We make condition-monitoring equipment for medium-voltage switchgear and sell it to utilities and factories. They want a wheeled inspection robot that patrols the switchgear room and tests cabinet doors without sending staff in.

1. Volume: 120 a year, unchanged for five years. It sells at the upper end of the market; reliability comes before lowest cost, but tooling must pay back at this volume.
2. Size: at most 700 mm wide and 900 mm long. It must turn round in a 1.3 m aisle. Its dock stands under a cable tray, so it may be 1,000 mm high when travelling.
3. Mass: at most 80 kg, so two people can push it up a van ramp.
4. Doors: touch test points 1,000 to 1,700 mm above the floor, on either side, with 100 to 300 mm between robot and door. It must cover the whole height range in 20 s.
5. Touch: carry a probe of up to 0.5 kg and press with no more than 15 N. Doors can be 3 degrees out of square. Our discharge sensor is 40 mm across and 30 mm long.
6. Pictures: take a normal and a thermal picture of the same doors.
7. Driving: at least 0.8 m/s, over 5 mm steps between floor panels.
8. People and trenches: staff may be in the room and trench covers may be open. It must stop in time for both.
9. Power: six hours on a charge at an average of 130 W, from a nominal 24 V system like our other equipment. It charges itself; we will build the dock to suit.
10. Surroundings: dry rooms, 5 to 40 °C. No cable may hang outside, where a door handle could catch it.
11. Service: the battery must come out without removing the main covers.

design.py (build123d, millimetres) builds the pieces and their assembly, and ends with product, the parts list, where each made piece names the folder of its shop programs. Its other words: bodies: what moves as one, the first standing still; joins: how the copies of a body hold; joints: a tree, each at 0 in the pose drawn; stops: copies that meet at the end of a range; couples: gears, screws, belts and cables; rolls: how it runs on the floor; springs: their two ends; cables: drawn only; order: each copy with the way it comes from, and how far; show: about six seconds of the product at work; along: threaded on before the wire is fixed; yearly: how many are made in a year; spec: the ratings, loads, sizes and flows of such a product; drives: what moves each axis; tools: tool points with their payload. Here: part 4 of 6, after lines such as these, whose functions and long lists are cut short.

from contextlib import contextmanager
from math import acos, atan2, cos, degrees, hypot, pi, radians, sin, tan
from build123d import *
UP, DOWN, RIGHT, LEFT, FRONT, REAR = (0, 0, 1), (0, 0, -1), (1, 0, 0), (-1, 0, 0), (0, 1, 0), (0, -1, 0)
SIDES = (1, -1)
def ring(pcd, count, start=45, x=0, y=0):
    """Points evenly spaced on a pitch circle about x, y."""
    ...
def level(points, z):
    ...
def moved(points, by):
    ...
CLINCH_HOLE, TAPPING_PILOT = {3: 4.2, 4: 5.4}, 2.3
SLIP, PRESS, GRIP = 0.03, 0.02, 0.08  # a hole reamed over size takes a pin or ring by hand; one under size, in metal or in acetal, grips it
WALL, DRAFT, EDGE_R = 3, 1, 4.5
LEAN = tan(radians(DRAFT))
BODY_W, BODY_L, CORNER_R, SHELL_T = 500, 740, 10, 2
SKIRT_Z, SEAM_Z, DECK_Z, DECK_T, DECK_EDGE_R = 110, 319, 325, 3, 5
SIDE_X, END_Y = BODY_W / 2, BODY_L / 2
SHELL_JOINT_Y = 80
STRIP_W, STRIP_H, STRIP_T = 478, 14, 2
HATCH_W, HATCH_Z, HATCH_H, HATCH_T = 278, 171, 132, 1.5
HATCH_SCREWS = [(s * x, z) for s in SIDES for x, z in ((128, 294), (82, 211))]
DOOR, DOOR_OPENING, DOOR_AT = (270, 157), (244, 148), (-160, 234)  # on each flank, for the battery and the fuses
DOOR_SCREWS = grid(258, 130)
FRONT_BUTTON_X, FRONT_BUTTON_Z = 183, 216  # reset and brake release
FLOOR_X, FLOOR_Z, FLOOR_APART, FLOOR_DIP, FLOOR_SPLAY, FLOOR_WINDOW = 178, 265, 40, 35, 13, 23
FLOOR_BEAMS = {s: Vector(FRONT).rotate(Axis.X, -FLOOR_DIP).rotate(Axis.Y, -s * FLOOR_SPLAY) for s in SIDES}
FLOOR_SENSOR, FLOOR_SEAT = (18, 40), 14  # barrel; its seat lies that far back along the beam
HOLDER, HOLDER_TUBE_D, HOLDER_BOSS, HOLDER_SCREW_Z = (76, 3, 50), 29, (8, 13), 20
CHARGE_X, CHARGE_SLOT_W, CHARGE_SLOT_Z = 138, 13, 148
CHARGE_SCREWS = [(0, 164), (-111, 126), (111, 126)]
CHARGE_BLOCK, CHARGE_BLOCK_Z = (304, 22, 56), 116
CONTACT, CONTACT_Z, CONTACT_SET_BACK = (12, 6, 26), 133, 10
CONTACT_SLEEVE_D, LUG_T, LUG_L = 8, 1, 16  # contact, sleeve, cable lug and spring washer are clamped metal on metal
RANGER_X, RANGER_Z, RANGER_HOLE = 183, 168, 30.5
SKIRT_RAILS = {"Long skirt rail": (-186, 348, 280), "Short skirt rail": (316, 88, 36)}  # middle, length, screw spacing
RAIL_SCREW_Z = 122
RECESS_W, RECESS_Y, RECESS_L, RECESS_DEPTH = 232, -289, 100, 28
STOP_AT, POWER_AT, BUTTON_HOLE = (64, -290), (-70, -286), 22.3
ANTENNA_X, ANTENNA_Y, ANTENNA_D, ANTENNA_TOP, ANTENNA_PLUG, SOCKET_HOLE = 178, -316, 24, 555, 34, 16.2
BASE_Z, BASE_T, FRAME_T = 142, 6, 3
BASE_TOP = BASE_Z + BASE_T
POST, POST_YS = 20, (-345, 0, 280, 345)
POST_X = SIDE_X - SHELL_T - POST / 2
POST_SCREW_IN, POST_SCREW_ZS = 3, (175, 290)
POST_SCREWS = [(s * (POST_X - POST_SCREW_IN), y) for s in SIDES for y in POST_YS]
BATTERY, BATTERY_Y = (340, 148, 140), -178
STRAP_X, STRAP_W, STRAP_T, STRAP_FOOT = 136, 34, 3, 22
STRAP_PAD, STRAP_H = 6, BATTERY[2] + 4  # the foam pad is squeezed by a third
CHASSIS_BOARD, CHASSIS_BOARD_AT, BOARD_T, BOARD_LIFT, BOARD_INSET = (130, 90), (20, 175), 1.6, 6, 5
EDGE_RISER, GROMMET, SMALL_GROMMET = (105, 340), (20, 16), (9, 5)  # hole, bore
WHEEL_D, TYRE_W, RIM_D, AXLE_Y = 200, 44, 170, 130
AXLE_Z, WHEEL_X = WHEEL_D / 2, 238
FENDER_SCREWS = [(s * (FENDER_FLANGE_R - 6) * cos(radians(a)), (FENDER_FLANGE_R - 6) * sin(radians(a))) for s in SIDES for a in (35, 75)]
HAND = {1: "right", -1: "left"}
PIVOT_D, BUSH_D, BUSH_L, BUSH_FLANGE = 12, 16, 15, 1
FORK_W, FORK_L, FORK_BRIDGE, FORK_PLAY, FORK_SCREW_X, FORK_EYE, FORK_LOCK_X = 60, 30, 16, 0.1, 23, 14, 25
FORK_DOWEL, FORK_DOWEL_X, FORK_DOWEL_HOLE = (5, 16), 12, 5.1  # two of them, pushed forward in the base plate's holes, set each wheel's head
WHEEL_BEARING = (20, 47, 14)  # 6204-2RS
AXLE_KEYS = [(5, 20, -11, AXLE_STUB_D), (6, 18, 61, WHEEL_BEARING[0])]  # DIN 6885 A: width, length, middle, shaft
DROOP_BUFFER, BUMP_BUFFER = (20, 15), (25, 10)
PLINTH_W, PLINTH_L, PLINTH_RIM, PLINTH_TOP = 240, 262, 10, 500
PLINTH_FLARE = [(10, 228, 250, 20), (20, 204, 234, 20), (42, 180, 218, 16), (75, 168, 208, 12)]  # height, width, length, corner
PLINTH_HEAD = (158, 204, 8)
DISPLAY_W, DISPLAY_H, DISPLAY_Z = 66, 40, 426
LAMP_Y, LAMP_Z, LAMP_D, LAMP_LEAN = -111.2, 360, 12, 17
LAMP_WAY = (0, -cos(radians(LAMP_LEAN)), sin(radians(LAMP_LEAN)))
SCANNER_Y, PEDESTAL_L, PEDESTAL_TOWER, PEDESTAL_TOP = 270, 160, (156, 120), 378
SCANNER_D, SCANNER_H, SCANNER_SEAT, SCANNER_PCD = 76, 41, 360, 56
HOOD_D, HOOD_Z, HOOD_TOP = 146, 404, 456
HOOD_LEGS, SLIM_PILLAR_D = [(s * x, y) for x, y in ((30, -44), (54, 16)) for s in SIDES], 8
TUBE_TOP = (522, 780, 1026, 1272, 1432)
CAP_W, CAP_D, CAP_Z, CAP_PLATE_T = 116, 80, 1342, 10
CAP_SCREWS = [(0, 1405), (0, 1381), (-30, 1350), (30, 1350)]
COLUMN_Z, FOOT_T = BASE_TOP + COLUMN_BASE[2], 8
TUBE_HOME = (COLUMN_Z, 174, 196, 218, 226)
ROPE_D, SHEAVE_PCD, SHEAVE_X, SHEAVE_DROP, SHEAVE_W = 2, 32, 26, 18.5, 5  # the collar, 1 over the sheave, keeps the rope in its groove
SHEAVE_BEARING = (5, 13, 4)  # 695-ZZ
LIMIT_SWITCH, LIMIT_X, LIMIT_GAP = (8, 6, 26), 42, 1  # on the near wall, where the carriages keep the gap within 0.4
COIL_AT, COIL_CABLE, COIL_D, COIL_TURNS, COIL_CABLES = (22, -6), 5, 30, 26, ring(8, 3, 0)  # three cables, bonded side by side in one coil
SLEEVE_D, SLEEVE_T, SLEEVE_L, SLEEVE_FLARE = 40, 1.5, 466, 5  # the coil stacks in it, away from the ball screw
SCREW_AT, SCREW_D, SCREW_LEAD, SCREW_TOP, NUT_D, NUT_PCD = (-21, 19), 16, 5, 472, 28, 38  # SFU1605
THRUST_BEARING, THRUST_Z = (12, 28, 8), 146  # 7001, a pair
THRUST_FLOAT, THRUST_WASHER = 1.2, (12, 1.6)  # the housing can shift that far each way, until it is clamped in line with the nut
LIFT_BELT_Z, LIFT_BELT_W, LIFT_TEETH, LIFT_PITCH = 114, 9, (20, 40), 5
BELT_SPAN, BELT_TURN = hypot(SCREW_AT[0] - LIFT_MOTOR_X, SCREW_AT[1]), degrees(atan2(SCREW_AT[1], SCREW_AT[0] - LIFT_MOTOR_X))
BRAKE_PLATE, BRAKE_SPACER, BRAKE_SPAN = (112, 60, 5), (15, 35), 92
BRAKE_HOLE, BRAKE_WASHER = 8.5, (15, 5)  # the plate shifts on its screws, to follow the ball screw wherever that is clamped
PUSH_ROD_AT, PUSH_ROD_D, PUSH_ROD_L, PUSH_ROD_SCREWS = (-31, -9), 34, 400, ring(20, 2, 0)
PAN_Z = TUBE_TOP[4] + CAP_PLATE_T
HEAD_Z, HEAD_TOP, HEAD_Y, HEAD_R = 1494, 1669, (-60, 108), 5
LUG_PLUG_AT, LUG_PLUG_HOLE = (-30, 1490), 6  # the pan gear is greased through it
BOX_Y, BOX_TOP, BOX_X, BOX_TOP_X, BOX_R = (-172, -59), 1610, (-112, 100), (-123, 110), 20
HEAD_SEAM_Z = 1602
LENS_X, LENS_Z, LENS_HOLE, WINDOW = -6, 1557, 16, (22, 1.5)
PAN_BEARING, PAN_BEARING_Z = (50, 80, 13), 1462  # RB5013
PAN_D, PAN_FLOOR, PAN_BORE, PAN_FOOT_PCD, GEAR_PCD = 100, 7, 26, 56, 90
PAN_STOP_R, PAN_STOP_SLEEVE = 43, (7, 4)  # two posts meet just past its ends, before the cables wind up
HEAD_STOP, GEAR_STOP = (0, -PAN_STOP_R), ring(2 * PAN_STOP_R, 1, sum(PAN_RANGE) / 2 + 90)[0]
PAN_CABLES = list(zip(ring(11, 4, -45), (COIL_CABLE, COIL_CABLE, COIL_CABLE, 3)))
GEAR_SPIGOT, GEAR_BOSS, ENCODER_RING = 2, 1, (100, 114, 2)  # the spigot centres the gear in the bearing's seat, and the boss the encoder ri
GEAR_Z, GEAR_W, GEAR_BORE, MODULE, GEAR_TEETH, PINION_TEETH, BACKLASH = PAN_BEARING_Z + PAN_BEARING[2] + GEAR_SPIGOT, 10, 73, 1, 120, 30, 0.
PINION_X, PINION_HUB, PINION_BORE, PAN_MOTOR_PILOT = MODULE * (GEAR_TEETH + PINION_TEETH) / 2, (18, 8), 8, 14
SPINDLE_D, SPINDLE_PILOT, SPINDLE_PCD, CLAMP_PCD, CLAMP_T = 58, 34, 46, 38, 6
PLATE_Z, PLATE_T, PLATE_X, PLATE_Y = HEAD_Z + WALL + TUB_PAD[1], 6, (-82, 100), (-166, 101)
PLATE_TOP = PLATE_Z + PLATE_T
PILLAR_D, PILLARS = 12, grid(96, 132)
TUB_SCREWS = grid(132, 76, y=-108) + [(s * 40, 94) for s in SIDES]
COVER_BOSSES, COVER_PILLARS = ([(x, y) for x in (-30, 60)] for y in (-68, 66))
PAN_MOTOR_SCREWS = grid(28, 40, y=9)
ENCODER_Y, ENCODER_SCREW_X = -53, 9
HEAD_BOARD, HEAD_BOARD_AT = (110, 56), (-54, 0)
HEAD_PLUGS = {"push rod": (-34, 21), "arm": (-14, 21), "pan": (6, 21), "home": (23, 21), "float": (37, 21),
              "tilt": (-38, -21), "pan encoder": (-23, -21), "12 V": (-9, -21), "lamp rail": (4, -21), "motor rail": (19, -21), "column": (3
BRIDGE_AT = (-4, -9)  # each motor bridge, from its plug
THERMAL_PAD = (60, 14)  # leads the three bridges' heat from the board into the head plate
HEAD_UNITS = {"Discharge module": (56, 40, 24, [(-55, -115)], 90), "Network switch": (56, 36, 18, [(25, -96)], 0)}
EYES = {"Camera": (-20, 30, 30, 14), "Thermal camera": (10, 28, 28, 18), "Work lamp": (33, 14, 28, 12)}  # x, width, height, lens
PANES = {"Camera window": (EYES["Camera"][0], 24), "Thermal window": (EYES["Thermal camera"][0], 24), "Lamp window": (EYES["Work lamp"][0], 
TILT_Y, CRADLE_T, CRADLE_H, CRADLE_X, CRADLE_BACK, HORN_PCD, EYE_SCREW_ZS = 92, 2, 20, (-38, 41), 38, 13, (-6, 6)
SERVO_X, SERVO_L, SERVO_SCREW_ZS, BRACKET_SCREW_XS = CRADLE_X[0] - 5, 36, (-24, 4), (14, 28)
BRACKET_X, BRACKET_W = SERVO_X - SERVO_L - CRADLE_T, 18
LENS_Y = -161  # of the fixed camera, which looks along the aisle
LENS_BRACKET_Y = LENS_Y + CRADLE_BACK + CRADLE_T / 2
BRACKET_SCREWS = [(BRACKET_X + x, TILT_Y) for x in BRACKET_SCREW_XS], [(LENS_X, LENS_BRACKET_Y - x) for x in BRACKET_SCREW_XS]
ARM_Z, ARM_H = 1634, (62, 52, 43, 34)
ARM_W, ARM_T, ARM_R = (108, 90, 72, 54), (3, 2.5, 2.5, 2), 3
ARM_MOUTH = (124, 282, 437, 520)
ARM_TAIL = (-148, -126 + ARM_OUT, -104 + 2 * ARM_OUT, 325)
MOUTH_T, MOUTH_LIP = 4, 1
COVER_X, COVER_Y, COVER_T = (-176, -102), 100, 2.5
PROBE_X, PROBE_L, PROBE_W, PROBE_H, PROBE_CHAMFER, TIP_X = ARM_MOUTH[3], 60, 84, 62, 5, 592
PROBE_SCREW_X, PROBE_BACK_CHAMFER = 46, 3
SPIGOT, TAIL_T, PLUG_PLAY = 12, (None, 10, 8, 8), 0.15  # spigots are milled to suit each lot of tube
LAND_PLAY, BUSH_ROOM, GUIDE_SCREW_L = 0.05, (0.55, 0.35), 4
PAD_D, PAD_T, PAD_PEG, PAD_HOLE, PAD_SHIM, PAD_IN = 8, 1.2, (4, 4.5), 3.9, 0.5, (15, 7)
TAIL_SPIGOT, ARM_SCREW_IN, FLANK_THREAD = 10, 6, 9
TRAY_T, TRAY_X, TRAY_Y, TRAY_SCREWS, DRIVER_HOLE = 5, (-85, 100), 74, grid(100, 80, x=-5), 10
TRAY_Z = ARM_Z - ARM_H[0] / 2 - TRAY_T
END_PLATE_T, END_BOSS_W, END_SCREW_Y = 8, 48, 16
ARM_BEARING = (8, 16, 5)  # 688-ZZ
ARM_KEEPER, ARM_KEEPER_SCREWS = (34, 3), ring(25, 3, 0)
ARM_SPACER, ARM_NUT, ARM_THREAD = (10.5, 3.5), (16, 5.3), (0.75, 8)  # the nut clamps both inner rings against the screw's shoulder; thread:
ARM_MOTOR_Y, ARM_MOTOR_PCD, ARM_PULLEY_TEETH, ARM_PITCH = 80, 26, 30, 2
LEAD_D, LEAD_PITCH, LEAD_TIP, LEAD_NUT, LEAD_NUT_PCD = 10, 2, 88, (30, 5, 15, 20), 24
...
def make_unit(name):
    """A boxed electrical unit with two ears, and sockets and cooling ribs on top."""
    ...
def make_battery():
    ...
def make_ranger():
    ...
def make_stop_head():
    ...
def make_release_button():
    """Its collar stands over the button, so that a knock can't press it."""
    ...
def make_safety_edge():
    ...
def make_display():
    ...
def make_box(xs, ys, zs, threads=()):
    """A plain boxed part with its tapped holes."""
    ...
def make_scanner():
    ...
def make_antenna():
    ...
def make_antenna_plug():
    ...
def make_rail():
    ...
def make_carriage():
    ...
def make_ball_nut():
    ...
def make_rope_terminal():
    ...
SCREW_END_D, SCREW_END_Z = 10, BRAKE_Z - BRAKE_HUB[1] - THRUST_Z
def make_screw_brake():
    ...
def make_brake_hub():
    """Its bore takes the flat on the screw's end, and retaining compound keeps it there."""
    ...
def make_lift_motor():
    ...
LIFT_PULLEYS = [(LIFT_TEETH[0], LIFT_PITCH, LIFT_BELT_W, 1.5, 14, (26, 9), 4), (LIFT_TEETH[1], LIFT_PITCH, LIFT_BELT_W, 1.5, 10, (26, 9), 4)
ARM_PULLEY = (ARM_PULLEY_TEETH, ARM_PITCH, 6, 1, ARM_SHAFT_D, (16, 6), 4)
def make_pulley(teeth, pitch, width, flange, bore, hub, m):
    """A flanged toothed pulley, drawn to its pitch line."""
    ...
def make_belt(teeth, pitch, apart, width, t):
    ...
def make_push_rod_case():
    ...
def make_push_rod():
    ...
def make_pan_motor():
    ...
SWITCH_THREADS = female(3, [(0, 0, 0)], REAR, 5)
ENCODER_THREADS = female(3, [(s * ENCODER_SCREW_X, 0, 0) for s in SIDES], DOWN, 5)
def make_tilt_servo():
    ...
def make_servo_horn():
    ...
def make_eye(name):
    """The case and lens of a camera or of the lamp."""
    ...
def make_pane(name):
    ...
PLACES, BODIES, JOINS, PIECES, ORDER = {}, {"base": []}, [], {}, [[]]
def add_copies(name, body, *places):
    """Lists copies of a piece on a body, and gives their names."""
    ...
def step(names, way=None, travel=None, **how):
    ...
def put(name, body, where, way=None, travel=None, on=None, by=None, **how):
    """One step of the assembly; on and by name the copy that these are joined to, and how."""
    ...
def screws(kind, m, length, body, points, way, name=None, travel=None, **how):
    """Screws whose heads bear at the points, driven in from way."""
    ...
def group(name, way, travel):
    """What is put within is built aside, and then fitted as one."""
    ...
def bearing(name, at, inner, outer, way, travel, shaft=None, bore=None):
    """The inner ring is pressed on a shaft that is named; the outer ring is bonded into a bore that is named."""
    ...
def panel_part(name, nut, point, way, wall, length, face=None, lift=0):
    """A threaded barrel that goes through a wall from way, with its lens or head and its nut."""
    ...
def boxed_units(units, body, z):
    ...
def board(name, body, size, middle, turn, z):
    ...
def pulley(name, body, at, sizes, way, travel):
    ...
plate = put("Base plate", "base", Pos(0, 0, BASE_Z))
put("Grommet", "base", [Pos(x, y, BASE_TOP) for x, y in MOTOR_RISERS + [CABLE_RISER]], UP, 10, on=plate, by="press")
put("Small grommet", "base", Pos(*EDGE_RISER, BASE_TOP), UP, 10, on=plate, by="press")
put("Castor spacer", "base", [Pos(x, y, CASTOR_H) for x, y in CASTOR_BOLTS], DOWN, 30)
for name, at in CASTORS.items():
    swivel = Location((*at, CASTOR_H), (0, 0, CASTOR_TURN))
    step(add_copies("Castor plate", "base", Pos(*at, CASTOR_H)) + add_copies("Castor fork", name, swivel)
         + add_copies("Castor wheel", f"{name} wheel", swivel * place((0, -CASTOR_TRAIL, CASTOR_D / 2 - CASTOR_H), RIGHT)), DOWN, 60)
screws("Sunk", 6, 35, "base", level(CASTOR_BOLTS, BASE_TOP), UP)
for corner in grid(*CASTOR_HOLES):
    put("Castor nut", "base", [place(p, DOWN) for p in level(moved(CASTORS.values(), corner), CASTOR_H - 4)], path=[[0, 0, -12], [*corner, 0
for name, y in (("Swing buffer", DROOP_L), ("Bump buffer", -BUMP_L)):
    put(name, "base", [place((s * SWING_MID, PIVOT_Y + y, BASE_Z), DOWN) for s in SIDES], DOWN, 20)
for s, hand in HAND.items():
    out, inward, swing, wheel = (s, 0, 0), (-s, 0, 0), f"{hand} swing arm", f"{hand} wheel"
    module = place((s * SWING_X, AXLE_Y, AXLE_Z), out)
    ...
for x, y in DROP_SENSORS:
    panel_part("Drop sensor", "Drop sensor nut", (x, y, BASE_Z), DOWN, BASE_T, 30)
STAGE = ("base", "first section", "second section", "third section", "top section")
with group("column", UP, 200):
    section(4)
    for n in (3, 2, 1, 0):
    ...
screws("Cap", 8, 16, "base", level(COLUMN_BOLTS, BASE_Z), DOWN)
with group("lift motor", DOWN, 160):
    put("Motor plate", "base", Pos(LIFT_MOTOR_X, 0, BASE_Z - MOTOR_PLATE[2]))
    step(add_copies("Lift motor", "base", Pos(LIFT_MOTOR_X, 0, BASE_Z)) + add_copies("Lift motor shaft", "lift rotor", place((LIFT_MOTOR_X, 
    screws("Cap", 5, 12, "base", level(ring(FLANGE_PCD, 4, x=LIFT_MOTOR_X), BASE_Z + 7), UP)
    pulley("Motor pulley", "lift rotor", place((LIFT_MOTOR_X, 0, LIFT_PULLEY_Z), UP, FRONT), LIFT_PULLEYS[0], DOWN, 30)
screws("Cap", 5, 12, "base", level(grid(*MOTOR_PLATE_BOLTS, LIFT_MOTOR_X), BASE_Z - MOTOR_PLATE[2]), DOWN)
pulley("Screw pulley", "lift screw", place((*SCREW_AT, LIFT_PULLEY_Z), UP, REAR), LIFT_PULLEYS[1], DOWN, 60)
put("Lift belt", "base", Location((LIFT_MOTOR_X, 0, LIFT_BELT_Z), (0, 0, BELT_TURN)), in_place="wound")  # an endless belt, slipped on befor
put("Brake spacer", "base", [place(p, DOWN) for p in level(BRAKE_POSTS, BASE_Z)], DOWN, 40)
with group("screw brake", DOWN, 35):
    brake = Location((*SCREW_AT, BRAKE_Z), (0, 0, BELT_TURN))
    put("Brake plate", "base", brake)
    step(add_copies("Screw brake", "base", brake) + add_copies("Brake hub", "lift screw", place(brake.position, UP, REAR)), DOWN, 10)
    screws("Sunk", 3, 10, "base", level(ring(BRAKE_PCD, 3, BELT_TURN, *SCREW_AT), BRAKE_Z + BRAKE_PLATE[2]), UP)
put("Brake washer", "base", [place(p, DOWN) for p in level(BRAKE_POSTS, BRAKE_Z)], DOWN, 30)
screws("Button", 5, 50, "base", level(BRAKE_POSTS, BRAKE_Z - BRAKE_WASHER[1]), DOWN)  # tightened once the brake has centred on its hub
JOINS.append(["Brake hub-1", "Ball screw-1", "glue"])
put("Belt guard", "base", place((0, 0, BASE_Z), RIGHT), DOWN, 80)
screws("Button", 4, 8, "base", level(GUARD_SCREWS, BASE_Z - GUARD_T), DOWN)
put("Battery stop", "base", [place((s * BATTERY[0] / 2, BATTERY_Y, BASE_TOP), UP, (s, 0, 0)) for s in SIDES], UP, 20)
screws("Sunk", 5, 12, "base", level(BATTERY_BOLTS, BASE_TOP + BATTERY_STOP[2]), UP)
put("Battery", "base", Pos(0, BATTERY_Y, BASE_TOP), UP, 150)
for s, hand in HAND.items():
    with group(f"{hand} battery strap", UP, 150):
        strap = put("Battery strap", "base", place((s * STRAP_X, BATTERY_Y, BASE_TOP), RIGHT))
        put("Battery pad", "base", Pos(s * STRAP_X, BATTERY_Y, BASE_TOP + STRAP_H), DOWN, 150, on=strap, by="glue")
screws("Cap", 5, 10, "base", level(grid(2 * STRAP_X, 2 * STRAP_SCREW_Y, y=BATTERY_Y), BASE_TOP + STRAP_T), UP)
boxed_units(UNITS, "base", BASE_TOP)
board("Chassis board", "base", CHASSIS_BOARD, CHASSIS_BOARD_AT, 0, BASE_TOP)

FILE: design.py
# Shells, each with its posts
for end, name in ((-1, "Rear shell"), (1, "Front shell")):
    way, mine = (0, end, 0), lambda y: (y - SHELL_JOINT_Y) * end > 0
    with group(name.lower(), way, 520):
        shell = put(name, "base", Pos(0, 0, SKIRT_Z))
        for s in SIDES:
            out, inward, wall = (s, 0, 0), (-s, 0, 0), s * (SIDE_X - SHELL_T)
            put("Clinch nut M4", "base", [place((wall, AXLE_Y + y, AXLE_Z + z), inward) for y, z in FENDER_SCREWS if mine(AXLE_Y + y)], inward, 10, on=shell, by="press")
            for rail, (y, _, apart) in SKIRT_RAILS.items():
                if mine(y):
                    put(rail, "base", place((s * SIDE_X, y, SKIRT_Z), (0, -s, 0), out), out, 20)
                    screws("Button", 4, 8, "base", [(wall, y + k * apart / 2, RAIL_SCREW_Z) for k in SIDES], inward)
            put("Post", "base", [place((s * POST_X, y, BASE_TOP), UP, out) for y in POST_YS if mine(y)], UP, 180)
            screws("Button", 4, 10, "base", [(s * SIDE_X, y, z) for y in POST_YS for z in POST_SCREW_ZS if mine(y)], out, "Shell screw")
            panel_part("Ranger", "Ranger nut", (s * RANGER_X, end * END_Y, RANGER_Z), way, SHELL_T, 45, "Ranger transducer")
        put("Seam strip", "base", place((0, end * END_Y, SEAM_Z - STRIP_H / 2), way), way, 10, on=shell, by="glue")
        wall, inward = end * (END_Y - SHELL_T), (0, -end, 0)
        put("Clinch nut M3", "base", [place((x, wall, z), inward) for x, z in HATCH_SCREWS], inward, 10, on=shell, by="press")
        if end > 0:
            put("Safety edge", "base", Pos(0, END_Y, SKIRT_Z + 22), way, 10, on=shell, by="glue")
            for button, s in (("Reset button", 1), ("Release button", -1)):
                panel_part(button, "Button nut", (s * FRONT_BUTTON_X, END_Y, FRONT_BUTTON_Z), way, SHELL_T, 35)
            for s, hand in HAND.items():
                holder = Vector(s * FLOOR_X, wall, FLOOR_Z)
                with group(f"{hand} floor sensors", inward, 30):
                    put("Sensor holder", "base", Pos(holder))
                    for k, beam in FLOOR_BEAMS.items():
                        panel_part("Floor sensor", "Floor sensor nut", holder + FLOOR_SEATS[k], tuple(beam), HOLDER[1], FLOOR_SENSOR[1])
                put("Tapping screw", "base", [place((s * FLOOR_X, END_Y, FLOOR_Z + k * HOLDER_SCREW_Z), way) for k in SIDES], way, 15)
        else:
            for s in SIDES:
                put("Clinch nut M3", "base", [place((s * (SIDE_X - SHELL_T), y, z), (-s, 0, 0)) for y, z in moved(DOOR_SCREWS, DOOR_AT)], (-s, 0, 0), 10, on=shell, by="press")
            with group("charging block", FRONT, 30):
                contacts = lambda y: [(s * CHARGE_X, wall + y, CONTACT_Z) for s in SIDES]
                put("Charging block", "base", Pos(0, wall, CHARGE_BLOCK_Z))
                put("Charging contact", "base", [Pos(p) for p in contacts(CONTACT_SET_BACK)], REAR, 20)
                for piece, y in (("Contact sleeve", CONTACT_SLOT[1]), ("Cable lug", CHARGE_BLOCK[1]), ("Spring washer", CHARGE_BLOCK[1] + LUG_T)):
                    put(piece, "base", [place(p, FRONT, UP) for p in contacts(y)], FRONT, 15)
                screws("Cap", 4, 14, "base", contacts(CHARGE_BLOCK[1] + LUG_T + 1), FRONT)
            put("Tapping screw", "base", [place((x, -END_Y, z), REAR) for x, z in CHARGE_SCREWS], REAR, 15)
    screws("Cap", 5, 16, "base", level([p for p in POST_SCREWS if mine(p[1])], BASE_Z), DOWN)
with group("top frame", UP, 1150):
    frame = put("Top frame", "base", Pos(0, 0, SEAM_Z))
    put("Clinch nut M4", "base", [place(p, DOWN) for p in level(DECK_SCREWS, SEAM_Z)], DOWN, 10, on=frame, by="press")
    for s in SIDES:
        panel_part("Antenna socket", "Socket nut", (s * ANTENNA_X, ANTENNA_Y, SEAM_Z + FRAME_T), UP, FRAME_T, 20)
screws("Sunk", 4, 12, "base", level(POST_SCREWS, SEAM_Z + FRAME_T), UP)
for s in SIDES:
    put("Fender", "base", place((s * SIDE_X, AXLE_Y, AXLE_Z), (s, 0, 0), (0, s, 0)), (s, 0, 0), 80)
    screws("Button", 4, 8, "base", [(s * (SIDE_X + WALL), AXLE_Y + y, AXLE_Z + z) for y, z in FENDER_SCREWS], (s, 0, 0), "Fender screw")
    put("Side door", "base", place((s * SIDE_X, *DOOR_AT), (s, 0, 0)), (s, 0, 0), 20)
    screws("Button", 3, 6, "base", [(s * (SIDE_X + HATCH_T), y, z) for y, z in moved(DOOR_SCREWS, DOOR_AT)], (s, 0, 0), "Door screw")
for end, way, x_way in ((-1, REAR, RIGHT), (1, FRONT, LEFT)):
    put("Hatch", "base", place((0, end * END_Y, HATCH_Z), way, x_way), way, 20)
    screws("Button", 3, 6, "base", [(x, end * (END_Y + HATCH_T), z) for x, z in HATCH_SCREWS], way)

# Deck, plinth and scanner
with group("deck", UP, 1160):
    put("Deck", "base", Pos(0, 0, DECK_Z))
    panel_part("Stop button", "Button nut", (*STOP_AT, DECK_Z - RECESS_DEPTH), UP, DECK_T, 45, "Stop button head")
    panel_part("Power button", "Button nut", (*POWER_AT, DECK_Z - RECESS_DEPTH), UP, DECK_T, 35, "Power button lens", 2)
with group("plinth", UP, 1120):
    plinth = put("Plinth", "base", Pos(0, 0, DECK_Z))
    put("Status lamp", "base", place((0, LAMP_Y, LAMP_Z), LAMP_WAY), LAMP_WAY, 20, on=plinth, by="glue")
    foot, _, length, _ = PLINTH_FLARE[-1]
    wall = Vector(0, (length - PLINTH_HEAD[1]) / 2, PLINTH_TOP - DECK_Z - foot)
    display = place(Vector(0, -length / 2, DECK_Z + foot) + wall * (DISPLAY_Z - DECK_Z - foot) / wall.Z, (0, -wall.Z, wall.Y))
    JOINS.append([step(add_copies("Display", "base", display) + add_copies("Display screen", "base", display), REAR, 15)[0], plinth, "glue"])
    put("Plinth bezel", "base", Pos(0, 0, PLINTH_TOP), UP, 10, on=plinth, by="glue")
with group("scanner", UP, 60):
    put("Scanner pedestal", "base", Pos(0, SCANNER_Y, DECK_Z))
    put("Scanner", "base", Pos(0, SCANNER_Y, SCANNER_SEAT), UP, 30)
    screws("Cap", 3, 8, "base", level(ring(SCANNER_PCD, 4, y=SCANNER_Y), SCANNER_SEAT - WALL), DOWN)
    legs = [(x, SCANNER_Y + y) for x, y in HOOD_LEGS]
    put("Hood pillar", "base", [Pos(x, y, PEDESTAL_TOP) for x, y in legs], UP, 20)
    screws("Button", 3, 10, "base", level(legs, PEDESTAL_TOP - WALL), DOWN, "Cover screw")
    with group("scanner hood", UP, 60):
        hood = put("Scanner hood", "base", Pos(0, SCANNER_Y, HOOD_Z))
        put("Gas sensor", "base", Pos(0, SCANNER_Y, HOOD_TOP - WALL), DOWN, 80, on=hood, by="glue")
    screws("Button", 3, 10, "base", level(legs, HOOD_TOP), UP, "Cover screw")
screws("Button", 4, 12, "base", level(DECK_SCREWS, DECK_Z + WALL), UP, "Deck screw")
for s in SIDES:
    step(add_copies("Antenna plug", "base", Pos(s * ANTENNA_X, ANTENNA_Y, DECK_Z)) + add_copies("Antenna", "base", Pos(s * ANTENNA_X, ANTENNA_Y, DECK_Z + ANTENNA_PLUG)), UP, 20)

# Cap and pan unit
put("Cap sleeve", STAGE[4], Pos(0, 0, CAP_Z), UP, 100)
screws("Button", 4, 10, STAGE[4], [(x, -CAP_D / 2, z) for x, z in CAP_SCREWS], REAR, "Cap sleeve screw")
put("Cap plate", STAGE[4], Pos(0, 0, TUBE_TOP[4]), UP, 20)
screws("Sunk", 4, 20, STAGE[4], level(ports(4), PAN_Z), UP)
screws("Sunk", 6, 20, STAGE[4], [(*PUSH_ROD_AT, PAN_Z)], UP)
housing = put("Pan housing", STAGE[4], Pos(0, 0, PAN_Z), UP, 20)
put("Cable bush", STAGE[4], Pos(0, 0, PAN_Z + PAN_FLOOR), UP, 50, on=housing, by="press")
screws("Cap", 5, 16, STAGE[4], level(ring(PAN_FOOT_PCD, 4), PAN_Z + PAN_FLOOR), UP)
with group("pan spindle", UP, 30):
    spindle = put("Pan spindle", "head", Pos(0, 0, PAN_BEARING_Z))
    bearing("Pan bearing", Pos(0, 0, PAN_BEARING_Z), "head", STAGE[4], DOWN, 20)
    put("Pan clamp ring", "head", Pos(0, 0, PAN_BEARING_Z - CLAMP_T), DOWN, 10)
    screws("Sunk", 4, 16, "head", level(ring(CLAMP_PCD, 4, 0), PAN_BEARING_Z - CLAMP_T), DOWN)
gear = put("Pan gear", STAGE[4], Pos(0, 0, GEAR_Z), UP, 30)
screws("Sunk", 4, 20, STAGE[4], level(ring(GEAR_PCD, 6, 0), GEAR_Z + GEAR_TOP), UP)
put("Encoder ring", STAGE[4], Pos(0, 0, GEAR_Z + GEAR_W), UP, 20, on=gear, by="glue")
put("Stop sleeve", STAGE[4], Pos(*GEAR_STOP, GEAR_Z + GEAR_TOP), UP, 10)
screws("Cap", 4, 12, STAGE[4], [(*GEAR_STOP, GEAR_Z + GEAR_TOP + PAN_STOP_SLEEVE[1])], UP)

# Head plate
with group("head plate", UP, 60):
    head_plate = put("Head plate", "head", Pos(0, 0, PLATE_Z))
    put("Pillar", "head", [Pos(x, y, PLATE_TOP) for x, y in PILLARS], UP, 20)
    screws("Sunk", 5, 16, "head", level(PILLARS, PLATE_Z), DOWN)
    put("Stop sleeve", "head", place((*HEAD_STOP, PLATE_Z), DOWN), DOWN, 10)
    screws("Cap", 4, 10, "head", [(*HEAD_STOP, PLATE_Z - PAN_STOP_SLEEVE[1])], DOWN)
    pinion = Location((PINION_X, 0, GEAR_Z), (0, 0, 180 / PINION_TEETH))
    step(add_copies("Pan motor", "head", Pos(PINION_X, 0, PLATE_TOP)) + add_copies("Pan motor shaft", "pan pinion", pinion), UP, 100)
    screws("Sunk", 4, 12, "head", [(PINION_X + x, y, PLATE_Z) for x, y in PAN_MOTOR_SCREWS], DOWN)
    put("Pan pinion", "pan pinion", pinion, DOWN, 25)
    screws("Set", 4, 6, "pan pinion", [(pinion * Pos(PINION_HUB[0] / 2, 0, GEAR_W + PINION_HUB[1] / 2)).position], tuple(pinion.x_axis.direction))
    put("Encoder head", "head", Pos(0, ENCODER_Y, PLATE_Z), DOWN, 25)
    screws("Cap", 3, 10, "head", [(s * ENCODER_SCREW_X, ENCODER_Y, PLATE_TOP) for s in SIDES], UP)
    put("Thermal pad", "head", Location((*HEAD_BOARD_AT, PLATE_TOP), (0, 0, 90)) * Pos(*HEAD_PLUGS["arm"]) * Pos(*BRIDGE_AT), UP, 20, on=head_plate, by="glue")
    board("Head board", "head", HEAD_BOARD, HEAD_BOARD_AT, 90, PLATE_TOP)
    put("Servo bracket", "head", place((BRACKET_X, TILT_Y, PLATE_TOP), REAR, RIGHT), UP, 20)
    put("Camera bracket", "head", place((LENS_X, LENS_BRACKET_Y, PLATE_TOP), LEFT, REAR), UP, 20)
    screws("Button", 4, 8, "head", level(BRACKET_SCREWS[0] + BRACKET_SCREWS[1], PLATE_TOP + CRADLE_T), UP)
    horn = CRADLE_X[0] - CRADLE_T / 2
    step(add_copies("Tilt servo", "head", place((SERVO_X, TILT_Y, LENS_Z), UP, LEFT)) + add_copies("Servo horn", "camera", place((horn, TILT_Y, LENS_Z), LEFT)), UP, 50)
    screws("Button", 3, 6, "head", [(BRACKET_X, TILT_Y, LENS_Z + z) for z in SERVO_SCREW_ZS], LEFT)
    put("Camera cradle", "camera", Pos(0, TILT_Y, LENS_Z), UP, 30)
    screws("Button", 3, 5, "camera", [(horn + CRADLE_T, TILT_Y, LENS_Z + s * HORN_PCD / 2) for s in SIDES], RIGHT)
    for name, (x, *_) in EYES.items():
        put(name, "camera", Pos(x, TILT_Y, LENS_Z), UP, 40)
    screws("Button", 3, 6, "camera", [(x, TILT_Y + y, LENS_Z + z) for x, y, z in EYE_SCREWS], REAR)
    put("Camera", "head", place((LENS_X, LENS_Y, LENS_Z), UP, LEFT), UP, 40)
    screws("Button", 3, 6, "head", [(LENS_X, LENS_BRACKET_Y, LENS_Z + z) for z in EYE_SCREW_ZS], FRONT)
    boxed_units(HEAD_UNITS, "head", PLATE_TOP)
    with group("head tub", DOWN, 130):
        tub = put("Head tub", "head", Pos(0, 0, HEAD_Z))
        wall = WALL + LEAN * (HEAD_SEAM_Z - LENS_Z)
        put("Lens window", "head", place((LENS_X, BOX_Y[0] + wall, LENS_Z), (0, 1, LEAN)), FRONT, 20, on=tub, by="glue")
        for name, (x, _) in PANES.items():
            put(name, "head", place((x, HEAD_Y[1] - wall, LENS_Z), (0, -1, LEAN)), REAR, 20, on=tub, by="glue")
        put("Grease plug", "head", Pos(0, 0, HEAD_Z) * LUG_PLUG, tuple(LUG_PLUG.z_axis.direction), 10, on=tub, by="press")
    screws("Button", 4, 10, "head", level(TUB_SCREWS, HEAD_Z), DOWN, "Head screw")
screws("Cap", 5, 16, "head", level(ring(SPINDLE_PCD, 4), PLATE_TOP), UP)
put("Cable entry", "head", Pos(0, 0, PAN_BEARING_Z + PAN_SPINDLE[-1][1]), UP, 15, on=spindle, by="press")

# Arm, from the probe float outward
ARM = ("head", "first arm section", "second arm section", "probe")
TAILS = (None, "First tail block", "Second tail block", "Float plug")
on_arm = lambda x, y=0, z=0: (x, y, ARM_Z + z)
END_X = ARM_TAIL[0] - END_PLATE_T
ARM_PULLEY_X = END_X - 16.5
LEAD_SHOULDER = ARM_TAIL[0] + 2 * ARM_BEARING[2] - ARM_PULLEY_X
PLUG_X = ARM_TAIL[3] - TAIL_T[3]
OUT_SHEAVE = on_arm(ARM_MOUTH[1] - OUT_SHEAVE_IN, -ARM_W[1] / 2 + ARM_T[1] + 0.3 + CORD_SHEAVE_W / 2)
RETURN_SHEAVES = {"return sheave": on_arm(ARM_TAIL[1] + RETURN_X, RETURN_Y, RETURN_Z), "lead sheave": on_arm(ARM_TAIL[1] + RETURN_X, RETURN_Y, RIBBON_Z)}


def flanks(n, x, mouth=False):
    for s in SIDES:
        screws("Sunk", 3, 8 if mouth else 10, ARM[n], [on_arm(*p) for p in flank_screws(n, x, s, mouth)], (0, s, 0), "Mouth screw" if mouth and n < 2 else None)


def guide_screws(n, side, top):
    """The two screws at a mouth, set from outside so that the tube just slides on their pads."""
    for point, out in ((side, FRONT), (top, UP)):
        put("Guide screw", ARM[n], place(on_arm(*point), out), out, 12)


def tail_pads(n):
    """The shims are picked, from 0.1 to 1, to leave the tail its play in the measured bore."""
    for way, seats in pad_seats(n).items():
        places = [place(on_arm(ARM_TAIL[n] + x, y, z), way) for x, y, z in seats]
        put("Pad shim", ARM[n], places, way, 8)
        put("Slide pad", ARM[n], [at * Pos(0, 0, PAD_SHIM) for at in places], way, 8, on=f"{TAILS[n]}-1", by="press")


with group("arm", UP, 60):
    put("Float plug", "probe", Pos(on_arm(ARM_TAIL[3])))
    tail_pads(3)
    put("Float magnet", "probe", place(on_arm(PLUG_X, *FLOAT_SWITCH_AT), LEFT), LEFT, 20)
    put("Float tube", "probe", Pos(on_arm(ARM_TAIL[3])), RIGHT, 20)
    flanks(3, ARM_TAIL[3] + TAIL_SPIGOT / 2)
    put("Float spring", ARM[2], [place(on_arm(BULKHEAD_X + BULKHEAD_T, y, z), RIGHT) for y, z in FLOAT_BOLTS], LEFT, 30)
    with group("bulkhead", LEFT, 30):
        put("Bulkhead", ARM[2], Pos(on_arm(BULKHEAD_X)))
        put("Float switch", ARM[2], place(on_arm(BULKHEAD_X, *FLOAT_SWITCH_AT), RIGHT), LEFT, 30)
    put("Float bolt", "probe", [place(on_arm(BULKHEAD_X, y, z), LEFT) for y, z in FLOAT_BOLTS], LEFT, 45)
    put("Second arm tube", ARM[2], Pos(on_arm(ARM_TAIL[2])), RIGHT, 350)
    flanks(2, BULKHEAD_X + BULKHEAD_T / 2)
    with group("second tail block", LEFT, 25):
        tail = put("Second tail block", ARM[2], Pos(on_arm(ARM_TAIL[2])))
        tail_pads(2)
        put("Lead grip", ARM[2], place(on_arm(ARM_TAIL[2] + TAIL_SPIGOT, RIBBON_GRIP_Y, RIBBON_Z), RIGHT), RIGHT, 10, on=tail, by="press")
        put("Cord ferrule", ARM[2], place(on_arm(ARM_TAIL[2] - TAIL_T[2], OUT_CORD_Y + 1, -CORD_PCD / 2), LEFT), LEFT, 10)
        put("Cord ferrule", ARM[2], place(on_arm(ARM_TAIL[2] + TAIL_SPIGOT, RETURN_Y - CORD_PCD / 2, RETURN_Z - 4), RIGHT), RIGHT, 10)
    flanks(2, ARM_TAIL[2] + TAIL_SPIGOT / 2)
    with group("first arm tube", RIGHT, 520):
        put("First arm tube", ARM[1], Pos(on_arm(ARM_TAIL[1])))
        put("Cord sheave", "out sheave", place(OUT_SHEAVE, FRONT), RIGHT, 40)
        put("Sheave pin", ARM[1], place((OUT_SHEAVE[0], -ARM_W[1] / 2 + ARM_T[1], ARM_Z), FRONT), path=[[0, 8, 0], [40, 0, 0]])
        screws("Sunk", 3, 8, ARM[1], [(OUT_SHEAVE[0], -ARM_W[1] / 2, ARM_Z)], REAR)
    with group("first tail block", LEFT, 80):
        tail = put("First tail block", ARM[1], Pos(on_arm(ARM_TAIL[1])))
        tail_pads(1)
        for piece, (name, point) in zip(("Cord sheave", "Lead roller"), RETURN_SHEAVES.items()):
            put(piece, name, Pos(point), LEFT, 25)
        put("Sheave dowel", ARM[1], Pos(on_arm(ARM_TAIL[1] + RETURN_X, RETURN_Y, DOWEL_Z)), UP, 60, on=tail, by="press")
        screws("Cap", 5, 10, ARM[1], [on_arm(ARM_TAIL[1] - TAIL_T[1], *HOME_TARGET_AT)], LEFT)  # its steel head is what the home switch sees
        step(add_copies("Lead nut", ARM[1], place(on_arm(ARM_TAIL[1] - TAIL_T[1]), RIGHT)) + add_copies("Lead screw", "arm screw", place(on_arm(ARM_PULLEY_X), RIGHT, REAR)), LEFT, 90)
        screws("Sunk", 3, 20, ARM[1], [on_arm(ARM_TAIL[1] + TAIL_SPIGOT, y, z) for y, z in ring(LEAD_NUT_PCD, 4)], RIGHT)
    flanks(1, ARM_TAIL[1] + TAIL_SPIGOT / 2)
    with group("outer arm tube", RIGHT, 690):
        put("Arm tray", "head", Pos(0, 0, TRAY_Z))
        put("Cover pillar", "head", [Pos(x, y, TRAY_Z + TRAY_T) for x, y in COVER_PILLARS], UP, 10)
        screws("Cap", 3, 12, "head", level(COVER_PILLARS, TRAY_Z), DOWN)
        tube = put("Outer arm tube", "head", Pos(on_arm(ARM_TAIL[0])), UP, 70)
        put("Lead grip", "head", place(on_arm(LEAD_ENTRY_X, ARM_W[0] / 2, RIBBON_Z), FRONT), FRONT, 10, on=tube, by="press")
        screws("Sunk", 4, 8, "head", level(TRAY_SCREWS, TRAY_Z + TRAY_T + ARM_T[0]), UP, travel=70)
    screws("Set", 4, 12, "head", [on_arm(ARM_STOP_X + 2, ARM_W[0] / 2 + 4)], FRONT, "Arm stop screw")
    put("Nut M4", "head", place(on_arm(ARM_STOP_X + 2, ARM_W[0] / 2), FRONT), FRONT, 6)
    with group("arm end plate", LEFT, 50):
        put("Arm end plate", "head", Pos(on_arm(ARM_TAIL[0])))
        for k in (1, 0):
            bearing("Screw bearing", place(on_arm(ARM_TAIL[0] + k * ARM_BEARING[2]), RIGHT), "arm screw", "head", LEFT, 25)
        put("Screw keeper", "head", place(on_arm(ARM_TAIL[0]), LEFT), LEFT, 15)
        screws("Sunk", 3, 8, "head", [on_arm(ARM_TAIL[0] - ARM_KEEPER[1], y, z) for y, z in ARM_KEEPER_SCREWS], LEFT, travel=20)
        motor = place(on_arm(ARM_TAIL[0], ARM_MOTOR_Y), RIGHT, REAR)
        step(add_copies("Arm motor", "head", motor) + add_copies("Arm motor shaft", "arm rotor", motor), RIGHT, 30)
        put("Washer M3", "head", [place(on_arm(END_X, y, z), LEFT) for y, z in ARM_MOTOR_SCREWS], LEFT, 10)
        screws("Button", 3, 12, "head", [on_arm(END_X - 0.5, y, z) for y, z in ARM_MOTOR_SCREWS], LEFT)  # tightened once the motor has drawn the belt to 30 N a span
        put("Limit switch", "head", Location(on_arm(ARM_TAIL[0], *HOME_SWITCH_AT), (0, 0, 90)), RIGHT, 15)
        screws("Sunk", 3, 12, "head", [on_arm(END_X, *HOME_SWITCH_AT)], LEFT)
        anchor = place(on_arm(END_X, OUT_CORD_Y + 1, CORD_PCD / 2), LEFT)  # screwed out, it tightens both cords
        put("Cord terminal", "head", anchor, RIGHT, 25)
        put("Nut M3", "head", anchor, LEFT, 10)
    for s in SIDES:
        screws("Sunk", 3, 10, "head", [on_arm(ARM_TAIL[0] + ARM_SCREW_IN, k * END_SCREW_Y, s * ARM_H[0] / 2) for k in SIDES], (0, 0, s))
    put("Bearing spacer", "arm screw", place(on_arm(ARM_TAIL[0]), LEFT), LEFT, 30)
    put("Lead screw lock nut", "arm screw", place(on_arm(ARM_TAIL[0] - ARM_SPACER[1]), LEFT), LEFT, 30)
    for body, y in (("arm screw", 0), ("arm rotor", ARM_MOTOR_Y)):
        pulley("Arm pulley", body, place(on_arm(ARM_PULLEY_X, y), RIGHT, REAR), ARM_PULLEY, LEFT, 20)
    put("Arm belt", "head", place(on_arm(ARM_PULLEY_X + 1.5), RIGHT), in_place="wound")  # an endless belt, pushed on together with its pulleys
    put("Arm cover", "head", place(on_arm(COVER_X[1]), LEFT, UP), LEFT, 80)
    screws("Button", 3, 8, "head", [on_arm(COVER_X[1] - COVER_SCREW_AT, COVER_SIDE, z) for z in COVER_SCREW_ZS], FRONT)
    for n, name in enumerate(("Outer bush", "First bush", "Second bush")):
        put(name, ARM[n], Pos(on_arm(ARM_MOUTH[n])), RIGHT, ARM_MOUTH[3] - ARM_MOUTH[n] + 20)
        x, out = ARM_MOUTH[n] - ARM_SCREW_IN, LAND_PLAY + GUIDE_SCREW_L
        flanks(n, x, mouth=True)
        guide_screws(n, (x, ARM_W[n + 1] / 2 + out, 0), (x, 0, ARM_H[n + 1] / 2 + out))
    put("Cord ferrule", "head", place(on_arm(ARM_MOUTH[0] + MOUTH_T, RETURN_Y + CORD_PCD / 2, RETURN_Z), RIGHT), FRONT, 10)
    with group("probe", RIGHT, 20):
        housing = put("Probe housing", "probe", Pos(on_arm(PROBE_X)))
        microphone = place(on_arm(PROBE_X + PROBE_L - MIC_DEPTH, MIC_Y), RIGHT)
        JOINS.append([step(add_copies("Ultrasound sleeve", "probe", microphone) + add_copies("Ultrasound sensor", "probe", microphone), RIGHT, 20)[0], housing, "press"])
        step(add_copies("Probe swivel", "probe", place(on_arm(PROBE_X + PROBE_SEAT), RIGHT)) + add_copies("Swivel stud", "sensor", place(on_arm(TIP_X - TEV_L), RIGHT)), RIGHT, 35)
        screws("Cap", 4, 10, "probe", [on_arm(PROBE_X + PROBE_SEAT - SWIVEL_WEB)], LEFT, travel=45)
        put("TEV sensor", "sensor", place(on_arm(TIP_X - TEV_L), RIGHT), RIGHT, 30)
        screws("Button", 5, 25, "probe", [on_arm(PROBE_X + PROBE_SCREW_X, -PROBE_W / 2)], REAR)  # its tip, loose in the sensor's notch, keeps that from unscrewing
    flanks(3, ARM_MOUTH[3] - ARM_SCREW_IN)
screws("Sunk", 5, 16, "head", level(PILLARS, TRAY_Z + TRAY_T), UP, travel=85)
put("Head cover", "head", Pos(0, 0, HEAD_SEAM_Z), UP, 70)
screws("Button", 3, 12, "head", level(COVER_BOSSES, BOX_TOP), UP, "Step screw")
screws("Button", 3, 10, "head", level(COVER_PILLARS, HEAD_TOP), UP, "Cover screw")


def copies(name, piece):
    return [at * piece for at in PLACES[name]]


if __name__ == "__main__":
    assembly = Compound(children=[
        *copies("Base plate", make_base_plate()),  # Base plate
        *copies("Grommet", make_grommet(*GROMMET)),  # Grommet
        *copies("Small grommet", make_grommet(*SMALL_GROMMET)),  # Small grommet
        *copies("Swing buffer", make_round(-BASE_T, (6, BASE_T), DROOP_BUFFER)),  # Swing buffer
        *copies("Bump buffer", make_round(-BASE_T, (6, BASE_T), BUMP_BUFFER)),  # Bump buffer
        *copies("Swing arm", make_swing_arm()),  # Swing arm
        *copies("Pivot bush", make_pivot_bush()),  # Pivot bush
        *copies("Cap screw M8x12", make_screw("Cap", 8, 12)),  # Cap screw M8x12
        *copies("Axle", make_axle()),  # Axle
        *copies("Bearing keeper", make_bearing_keeper()),  # Bearing keeper
        *copies("Wheel bearing inner ring", make_ring(WHEEL_BEARING, False)),  # Wheel bearing inner ring
        *copies("Wheel bearing outer ring", make_ring(WHEEL_BEARING, True)),  # Wheel bearing outer ring
        *copies("Axle circlip", make_circlip()),  # Axle circlip
        *copies("Gearbox key", make_key(*AXLE_KEYS[0])),  # Gearbox key
        *copies("Wheel key", make_key(*AXLE_KEYS[1])),  # Wheel key
        *copies("Wheel motor", make_wheel_motor()),  # Wheel motor
        *copies("Wheel motor output", make_wheel_motor_output()),  # Wheel motor output
        *copies("Button screw M5x50", make_screw("Button", 5, 50)),  # Button screw M5x50
        *copies("Pivot fork", make_pivot_fork()),  # Pivot fork
        *copies("Fork dowel", make_round(0, FORK_DOWEL)),  # Fork dowel
        *copies("Pivot pin", make_round(0, (PIVOT_D, FORK_W))),  # Pivot pin
        *copies("Set screw M4x8", make_screw("Set", 4, 8)),  # Set screw M4x8
        *copies("Wheel hub", make_wheel_hub()),  # Wheel hub
        *copies("Tyre", make_tyre()),  # Tyre
        *copies("Wheel washer", make_round(0, (30, 3), bore=8.4)),  # Wheel washer
        *copies("Cap screw M8x16", make_screw("Cap", 8, 16)),  # Cap screw M8x16
        *copies("Hub cap", make_hub_cap()),  # Hub cap
        *copies("Cap screw M4x10", make_screw("Cap", 4, 10)),  # Cap screw M4x10
        *copies("Cap screw M6x20", make_screw("Cap", 6, 20)),  # Cap screw M6x20
        *copies("Wheel spring", make_wheel_spring()),  # Wheel spring
        *copies("Spring cup", make_spring_cup()),  # Spring cup
        *copies("Cap screw M4x8", make_screw("Cap", 4, 8)),  # Cap screw M4x8
        *copies("Castor spacer", make_castor_spacer()),  # Castor spacer
        *copies("Castor plate", make_castor_plate()),  # Castor plate
        *copies("Castor fork", make_castor_fork()),  # Castor fork
        *copies("Castor wheel", make_castor_wheel()),  # Castor wheel
        *copies("Sunk screw M6x35", make_screw("Sunk", 6, 35)),  # Sunk screw M6x35
        *copies("Castor nut", make_nut(6, 10, 7)),  # Castor nut
        *copies("Drop sensor", make_round(-28, (12, 28), (16, 6))),  # Drop sensor
        *copies("Drop sensor nut", make_nut(12, 16, 4)),  # Drop sensor nut
        *copies("Top section", make_top_section()),  # Top section
        *copies("Carriage", make_carriage()),  # Carriage
        *copies("Rail", make_rail()),  # Rail
        *copies("Rail screw", make_screw("Cap", 3, 8)),  # Rail screw
        *copies("Third section", make_third_section()),  # Third section
        *copies("Sunk screw M3x6", make_screw("Sunk", 3, 6)),  # Sunk screw M3x6
        *copies("Third foot", make_third_foot()),  # Third foot
        *copies("Push rod case", make_push_rod_case()),  # Push rod case
        *copies("Push rod", make_push_rod()),  # Push rod
        *copies("Sunk screw M5x16", make_screw("Sunk", 5, 16)),  # Sunk screw M5x16
        *copies("Rope ferrule", make_round(0, (5, 7), bore=ROPE_D)),  # Rope ferrule
        *copies("Coil guide", make_coil_guide()),  # Coil guide
        *copies("Sunk screw M4x20", make_screw("Sunk", 4, 20)),  # Sunk screw M4x20
        *copies("Second section", make_second_section()),  # Second section
        *copies("Stop block", make_stop_block()),  # Stop block
        *copies("Sunk screw M4x12", make_screw("Sunk", 4, 12)),  # Sunk screw M4x12
        *copies("Sunk screw M5x12", make_screw("Sunk", 5, 12)),  # Sunk screw M5x12
        *copies("Sheave washer", make_round(0, (7.5, 1), bore=5.1)),  # Sheave washer
        *copies("Rope sheave", make_rope_sheave()),  # Rope sheave
        *copies("Sheave bearing inner ring", make_ring(SHEAVE_BEARING, False)),  # Sheave bearing inner ring
        *copies("Sheave bearing outer ring", make_ring(SHEAVE_BEARING, True)),  # Sheave bearing outer ring
        *copies("Sheave nut", make_nut(5, 8, 2.5)),  # Sheave nut
        *copies("Second foot", make_second_foot()),  # Second foot
        *copies("First section", make_first_section()),  # First section
        *copies("First foot", make_first_foot()),  # First foot
        *copies("Nut M4", make_nut(4, 7, 3.2)),  # Nut M4
        *copies("Rope terminal", make_rope_terminal()),  # Rope terminal
        *copies("Ball nut", make_ball_nut()),  # Ball nut

        *copies("Ball screw", make_shaft(SCREW_END_Z, (SCREW_END_D, -9 - SCREW_END_Z), (THRUST_BEARING[0], 25), (SCREW_D, SCREW_TOP - THRUST_Z - 16), flat=(SCREW_END_Z, -12))),  # Ball screw
        *copies("Button screw M5x16", make_screw("Button", 5, 16)),  # Button screw M5x16
        *copies("Fixed section", make_fixed_section()),  # Fixed section
        *copies("Limit switch", make_box(about(LIMIT_SWITCH[0]), (-LIMIT_SWITCH[1], 0), about(LIMIT_SWITCH[2]), SWITCH_THREADS)),  # Limit switch
        *copies("Sunk screw M3x8", make_screw("Sunk", 3, 8)),  # Sunk screw M3x8
        *copies("Column base", make_column_base()),  # Column base
        *copies("Sleeve seat", make_sleeve_seat()),  # Sleeve seat
        *copies("Coil sleeve", make_coil_sleeve()),  # Coil sleeve
        *copies("Cable grip", make_strain_relief(SLEEVE_BORE, SLEEVE_D, [(at, COIL_CABLE) for at in COIL_CABLES])),  # Cable grip
        *copies("Thrust housing", make_thrust_housing()),  # Thrust housing
        *copies("Thrust bearing inner ring", make_ring(THRUST_BEARING, False)),  # Thrust bearing inner ring
        *copies("Thrust bearing outer ring", make_ring(THRUST_BEARING, True)),  # Thrust bearing outer ring
        *copies("Thrust cover", make_thrust_cover()),  # Thrust cover
        *copies("Sunk screw M4x16", make_screw("Sunk", 4, 16)),  # Sunk screw M4x16
        *copies("Lift buffer", make_round(-8, (4, 8), (12, TUBE_HOME[1] - FOOT_T - COLUMN_Z))),  # Lift buffer
        *copies("Lock nut", make_round(0, (15.5, 1), (21, 7), bore=12)),  # Lock nut
        *copies("Clamp washer", make_round(0, THRUST_WASHER, bore=4.3)),  # Clamp washer
        *copies("Cap screw M4x16", make_screw("Cap", 4, 16)),  # Cap screw M4x16
        *copies("Fixed collar", make_fixed_collar()),  # Fixed collar
        *copies("First collar", make_first_collar()),  # First collar
        *copies("Second collar", make_second_collar()),  # Second collar
        *copies("Third collar", make_third_collar()),  # Third collar
        *copies("Motor plate", make_motor_plate()),  # Motor plate
        *copies("Lift motor", make_lift_motor()),  # Lift motor
        *copies("Lift motor shaft", make_shaft(-30, (14, 70), flat=(-30, -6))),  # Lift motor shaft
        *copies("Cap screw M5x12", make_screw("Cap", 5, 12)),  # Cap screw M5x12
        *copies("Motor pulley", make_pulley(*LIFT_PULLEYS[0])),  # Motor pulley
        *copies("Set screw M4x6", make_screw("Set", 4, 6)),  # Set screw M4x6
        *copies("Screw pulley", make_pulley(*LIFT_PULLEYS[1])),  # Screw pulley
        *copies("Lift belt", make_belt(LIFT_TEETH, LIFT_PITCH, BELT_SPAN, LIFT_BELT_W, 1.7)),  # Lift belt
        *copies("Brake spacer", make_round(0, BRAKE_SPACER, bore=5.3)),  # Brake spacer
        *copies("Brake plate", make_brake_plate()),  # Brake plate
        *copies("Screw brake", make_screw_brake()),  # Screw brake
        *copies("Brake hub", make_brake_hub()),  # Brake hub
        *copies("Brake washer", make_round(0, BRAKE_WASHER, bore=5.3)),  # Brake washer
        *copies("Belt guard", make_belt_guard()),  # Belt guard
        *copies("Button screw M4x8", make_screw("Button", 4, 8)),  # Button screw M4x8
        *copies("Battery", make_battery()),  # Battery
        *copies("Battery stop", make_battery_stop()),  # Battery stop
        *copies("Battery strap", make_battery_strap()),  # Battery strap
        *copies("Battery pad", make_box(about(STRAP_W - 2), about(BATTERY[1] - 10), (-STRAP_PAD, 0))),  # Battery pad
        *copies("Cap screw M5x10", make_screw("Cap", 5, 10)),  # Cap screw M5x10
        *copies("Servo drive", make_unit("Servo drive")),  # Servo drive
        *copies("Computer", make_unit("Computer")),  # Computer
        *copies("Router", make_unit("Router")),  # Router
        *copies("Safety relay", make_unit("Safety relay")),  # Safety relay
        *copies("Contactor", make_unit("Contactor")),  # Contactor
        *copies("Fuse block", make_unit("Fuse block")),  # Fuse block
        *copies("Converter", make_unit("Converter")),  # Converter
        *copies("Breaker", make_unit("Breaker")),  # Breaker
        *copies("Charge guard", make_unit("Charge guard")),  # Charge guard
        *copies("Main relay", make_unit("Main relay")),  # Main relay
        *copies("Brake release", make_unit("Brake release")),  # Brake release
        *copies("Brake relay", make_unit("Brake relay")),  # Brake relay
        *copies("Precharge unit", make_unit("Precharge unit")),  # Precharge unit
        *copies("Board spacer", make_round(0, (6, BOARD_LIFT), bore=3.2)),  # Board spacer
        *copies("Chassis board", make_chassis_board()),  # Chassis board
        *copies("Cap screw M3x12", make_screw("Cap", 3, 12)),  # Cap screw M3x12
        *copies("Rear shell", make_rear_shell()),  # Rear shell
        *copies("Clinch nut M4", make_round(-0.9, (CLINCH_HOLE[4], 0.9), (7.9, 2), bore=4)),  # Clinch nut M4
        *copies("Long skirt rail", make_long_skirt_rail()),  # Long skirt rail
        *copies("Post", make_post()),  # Post
        *copies("Shell screw", make_screw("Button", 4, 10)),  # Shell screw
        *copies("Ranger", make_ranger()),  # Ranger
        *copies("Ranger transducer", make_round(0, (19, 4))),  # Ranger transducer
        *copies("Ranger nut", make_round(0, (37, 5), bore=30)),  # Ranger nut
        *copies("Seam strip", make_seam_strip()),  # Seam strip
        *copies("Clinch nut M3", make_round(-0.9, (CLINCH_HOLE[3], 0.9), (6.3, 1.5), bore=3)),  # Clinch nut M3
        *copies("Charging block", make_charging_block()),  # Charging block
        *copies("Charging contact", make_charging_contact()),  # Charging contact
        *copies("Contact sleeve", make_round(0, (CONTACT_SLEEVE_D, CHARGE_BLOCK[1] - CONTACT_SLOT[1]), bore=4.3)),  # Contact sleeve
        *copies("Cable lug", make_cable_lug()),  # Cable lug
        *copies("Spring washer", make_round(0, (9, 1), bore=4.3)),  # Spring washer
        *copies("Cap screw M4x14", make_screw("Cap", 4, 14)),  # Cap screw M4x14
        *copies("Cap screw M4x12", make_screw("Cap", 4, 12)),  # Cap screw M4x12
        *copies("Tapping screw", make_tapping_screw()),  # Tapping screw
        *copies("Cap screw M5x16", make_screw("Cap", 5, 16)),  # Cap screw M5x16
        *copies("Front shell", make_front_shell()),  # Front shell
        *copies("Short skirt rail", make_short_skirt_rail()),  # Short skirt rail
        *copies("Safety edge", make_safety_edge()),  # Safety edge
        *copies("Reset button", make_round(-32, (22, 32), (27, 2))),  # Reset button
        *copies("Release button", make_release_button()),  # Release button
        *copies("Sensor holder", make_sensor_holder()),  # Sensor holder
        *copies("Floor sensor", make_round(-FLOOR_SENSOR[1], FLOOR_SENSOR, (21, 4))),  # Floor sensor
        *copies("Floor sensor nut", make_nut(FLOOR_SENSOR[0], 24, 4)),  # Floor sensor nut
        *copies("Top frame", make_top_frame()),  # Top frame
        *copies("Antenna socket", make_round(-18, (16, 18), (22, 3), (16, 12))),  # Antenna socket
        *copies("Socket nut", make_nut(16, 19, 3)),  # Socket nut
        *copies("Fender", make_fender()),  # Fender
        *copies("Fender screw", make_screw("Button", 4, 8)),  # Fender screw
        *copies("Side door", make_side_door()),  # Side door
        *copies("Door screw", make_screw("Button", 3, 6)),  # Door screw
        *copies("Hatch", make_hatch()),  # Hatch
        *copies("Button screw M3x6", make_screw("Button", 3, 6)),  # Button screw M3x6
        *copies("Deck", make_deck()),  # Deck
        *copies("Stop button", make_round(-42, (22, 42), (29, 8))),  # Stop button
        *copies("Stop button head", make_stop_head()),  # Stop button head
        *copies("Button nut", make_round(0, (29, 5), bore=22)),  # Button nut
        *copies("Power button", make_round(-32, (22, 32), (27, 2))),  # Power button
        *copies("Power button lens", make_round(0, (23, 1.5))),  # Power button lens
        *copies("Plinth", make_plinth()),  # Plinth
        *copies("Status lamp", make_round(-10, (LAMP_D, 10), (15, 2))),  # Status lamp
        *copies("Display", make_display()),  # Display
        *copies("Display screen", make_box(about(DISPLAY_W - 12), about(DISPLAY_H - 10), (1, 2))),  # Display screen
        *copies("Plinth bezel", make_plinth_bezel()),  # Plinth bezel
        *copies("Scanner pedestal", make_scanner_pedestal()),  # Scanner pedestal
        *copies("Scanner", make_scanner()),  # Scanner
        *copies("Cap screw M3x8", make_screw("Cap", 3, 8)),  # Cap screw M3x8
        *copies("Hood pillar", make_hood_pillar()),  # Hood pillar
        *copies("Cover screw", make_screw("Button", 3, 10)),  # Cover screw
        *copies("Scanner hood", make_scanner_hood()),  # Scanner hood
        *copies("Gas sensor", make_box(about(60), about(44), (-24, 0))),  # Gas sensor
        *copies("Deck screw", make_screw("Button", 4, 12)),  # Deck screw
        *copies("Antenna plug", make_antenna_plug()),  # Antenna plug
        *copies("Antenna", make_antenna()),  # Antenna
        *copies("Cap sleeve", make_cap_sleeve()),  # Cap sleeve
        *copies("Cap sleeve screw", make_screw("Button", 4, 10)),  # Cap sleeve screw
        *copies("Cap plate", make_cap_plate()),  # Cap plate
        *copies("Sunk screw M6x20", make_screw("Sunk", 6, 20)),  # Sunk screw M6x20
        *copies("Pan housing", make_pan_housing()),  # Pan housing
        *copies("Cable bush", make_round(-18, (PAN_BORE + GRIP, 18), (PAN_BORE + 4, 1.5), bore=20)),  # Cable bush
        *copies("Pan spindle", make_pan_spindle()),  # Pan spindle
        *copies("Pan bearing inner ring", make_ring(PAN_BEARING, False)),  # Pan bearing inner ring
        *copies("Pan bearing outer ring", make_ring(PAN_BEARING, True)),  # Pan bearing outer ring
        *copies("Pan clamp ring", make_pan_clamp_ring()),  # Pan clamp ring
        *copies("Pan gear", make_pan_gear()),  # Pan gear
        *copies("Encoder ring", make_round(0, ENCODER_RING[1:], bore=ENCODER_RING[0])),  # Encoder ring
        *copies("Stop sleeve", make_round(0, PAN_STOP_SLEEVE, bore=4.3)),  # Stop sleeve
        *copies("Head plate", make_head_plate()),  # Head plate
        *copies("Pillar", make_pillar()),  # Pillar
        *copies("Pan motor", make_pan_motor()),  # Pan motor
        *copies("Pan motor shaft", make_shaft(0, (PINION_BORE, PLATE_TOP - GEAR_Z + 30), flat=(0, 19))),  # Pan motor shaft
        *copies("Pan pinion", make_pan_pinion()),  # Pan pinion
        *copies("Encoder head", make_box(about(26), about(12), (-8, 0), ENCODER_THREADS)),  # Encoder head
        *copies("Cap screw M3x10", make_screw("Cap", 3, 10)),  # Cap screw M3x10
        *copies("Servo bracket", make_servo_bracket()),  # Servo bracket
        *copies("Camera bracket", make_camera_bracket()),  # Camera bracket
        *copies("Tilt servo", make_tilt_servo()),  # Tilt servo
        *copies("Servo horn", make_servo_horn()),  # Servo horn
        *copies("Camera cradle", make_camera_cradle()),  # Camera cradle
        *copies("Button screw M3x5", make_screw("Button", 3, 5)),  # Button screw M3x5
        *copies("Camera", make_eye("Camera")),  # Camera
        *copies("Thermal camera", make_eye("Thermal camera")),  # Thermal camera
        *copies("Work lamp", make_eye("Work lamp")),  # Work lamp
        *copies("Discharge module", make_unit("Discharge module")),  # Discharge module
        *copies("Network switch", make_unit("Network switch")),  # Network switch
        *copies("Thermal pad", make_box(*map(about, THERMAL_PAD), (0, BOARD_LIFT))),  # Thermal pad
        *copies("Head board", make_head_board()),  # Head board
        *copies("Head tub", make_head_tub()),  # Head tub
        *copies("Lens window", make_round(0, WINDOW)),  # Lens window
        *copies("Camera window", make_pane("Camera window")),  # Camera window
        *copies("Thermal window", make_pane("Thermal window")),  # Thermal window
        *copies("Lamp window", make_pane("Lamp window")),  # Lamp window
        *copies("Grease plug", make_round(-WALL, (LUG_PLUG_HOLE + 0.4, WALL), (9, 3))),  # Grease plug
        *copies("Head screw", make_screw("Button", 4, 10)),  # Head screw
        *copies("Cable entry", make_strain_relief(PAN_BORE, PAN_BORE + 4, PAN_CABLES)),  # Cable entry
        *copies("Float plug", make_float_plug()),  # Float plug
        *copies("Pad shim", make_round(0, (PAD_D, PAD_SHIM), bore=PAD_PEG[0] + 0.1)),  # Pad shim
        *copies("Slide pad", make_slide_pad()),  # Slide pad
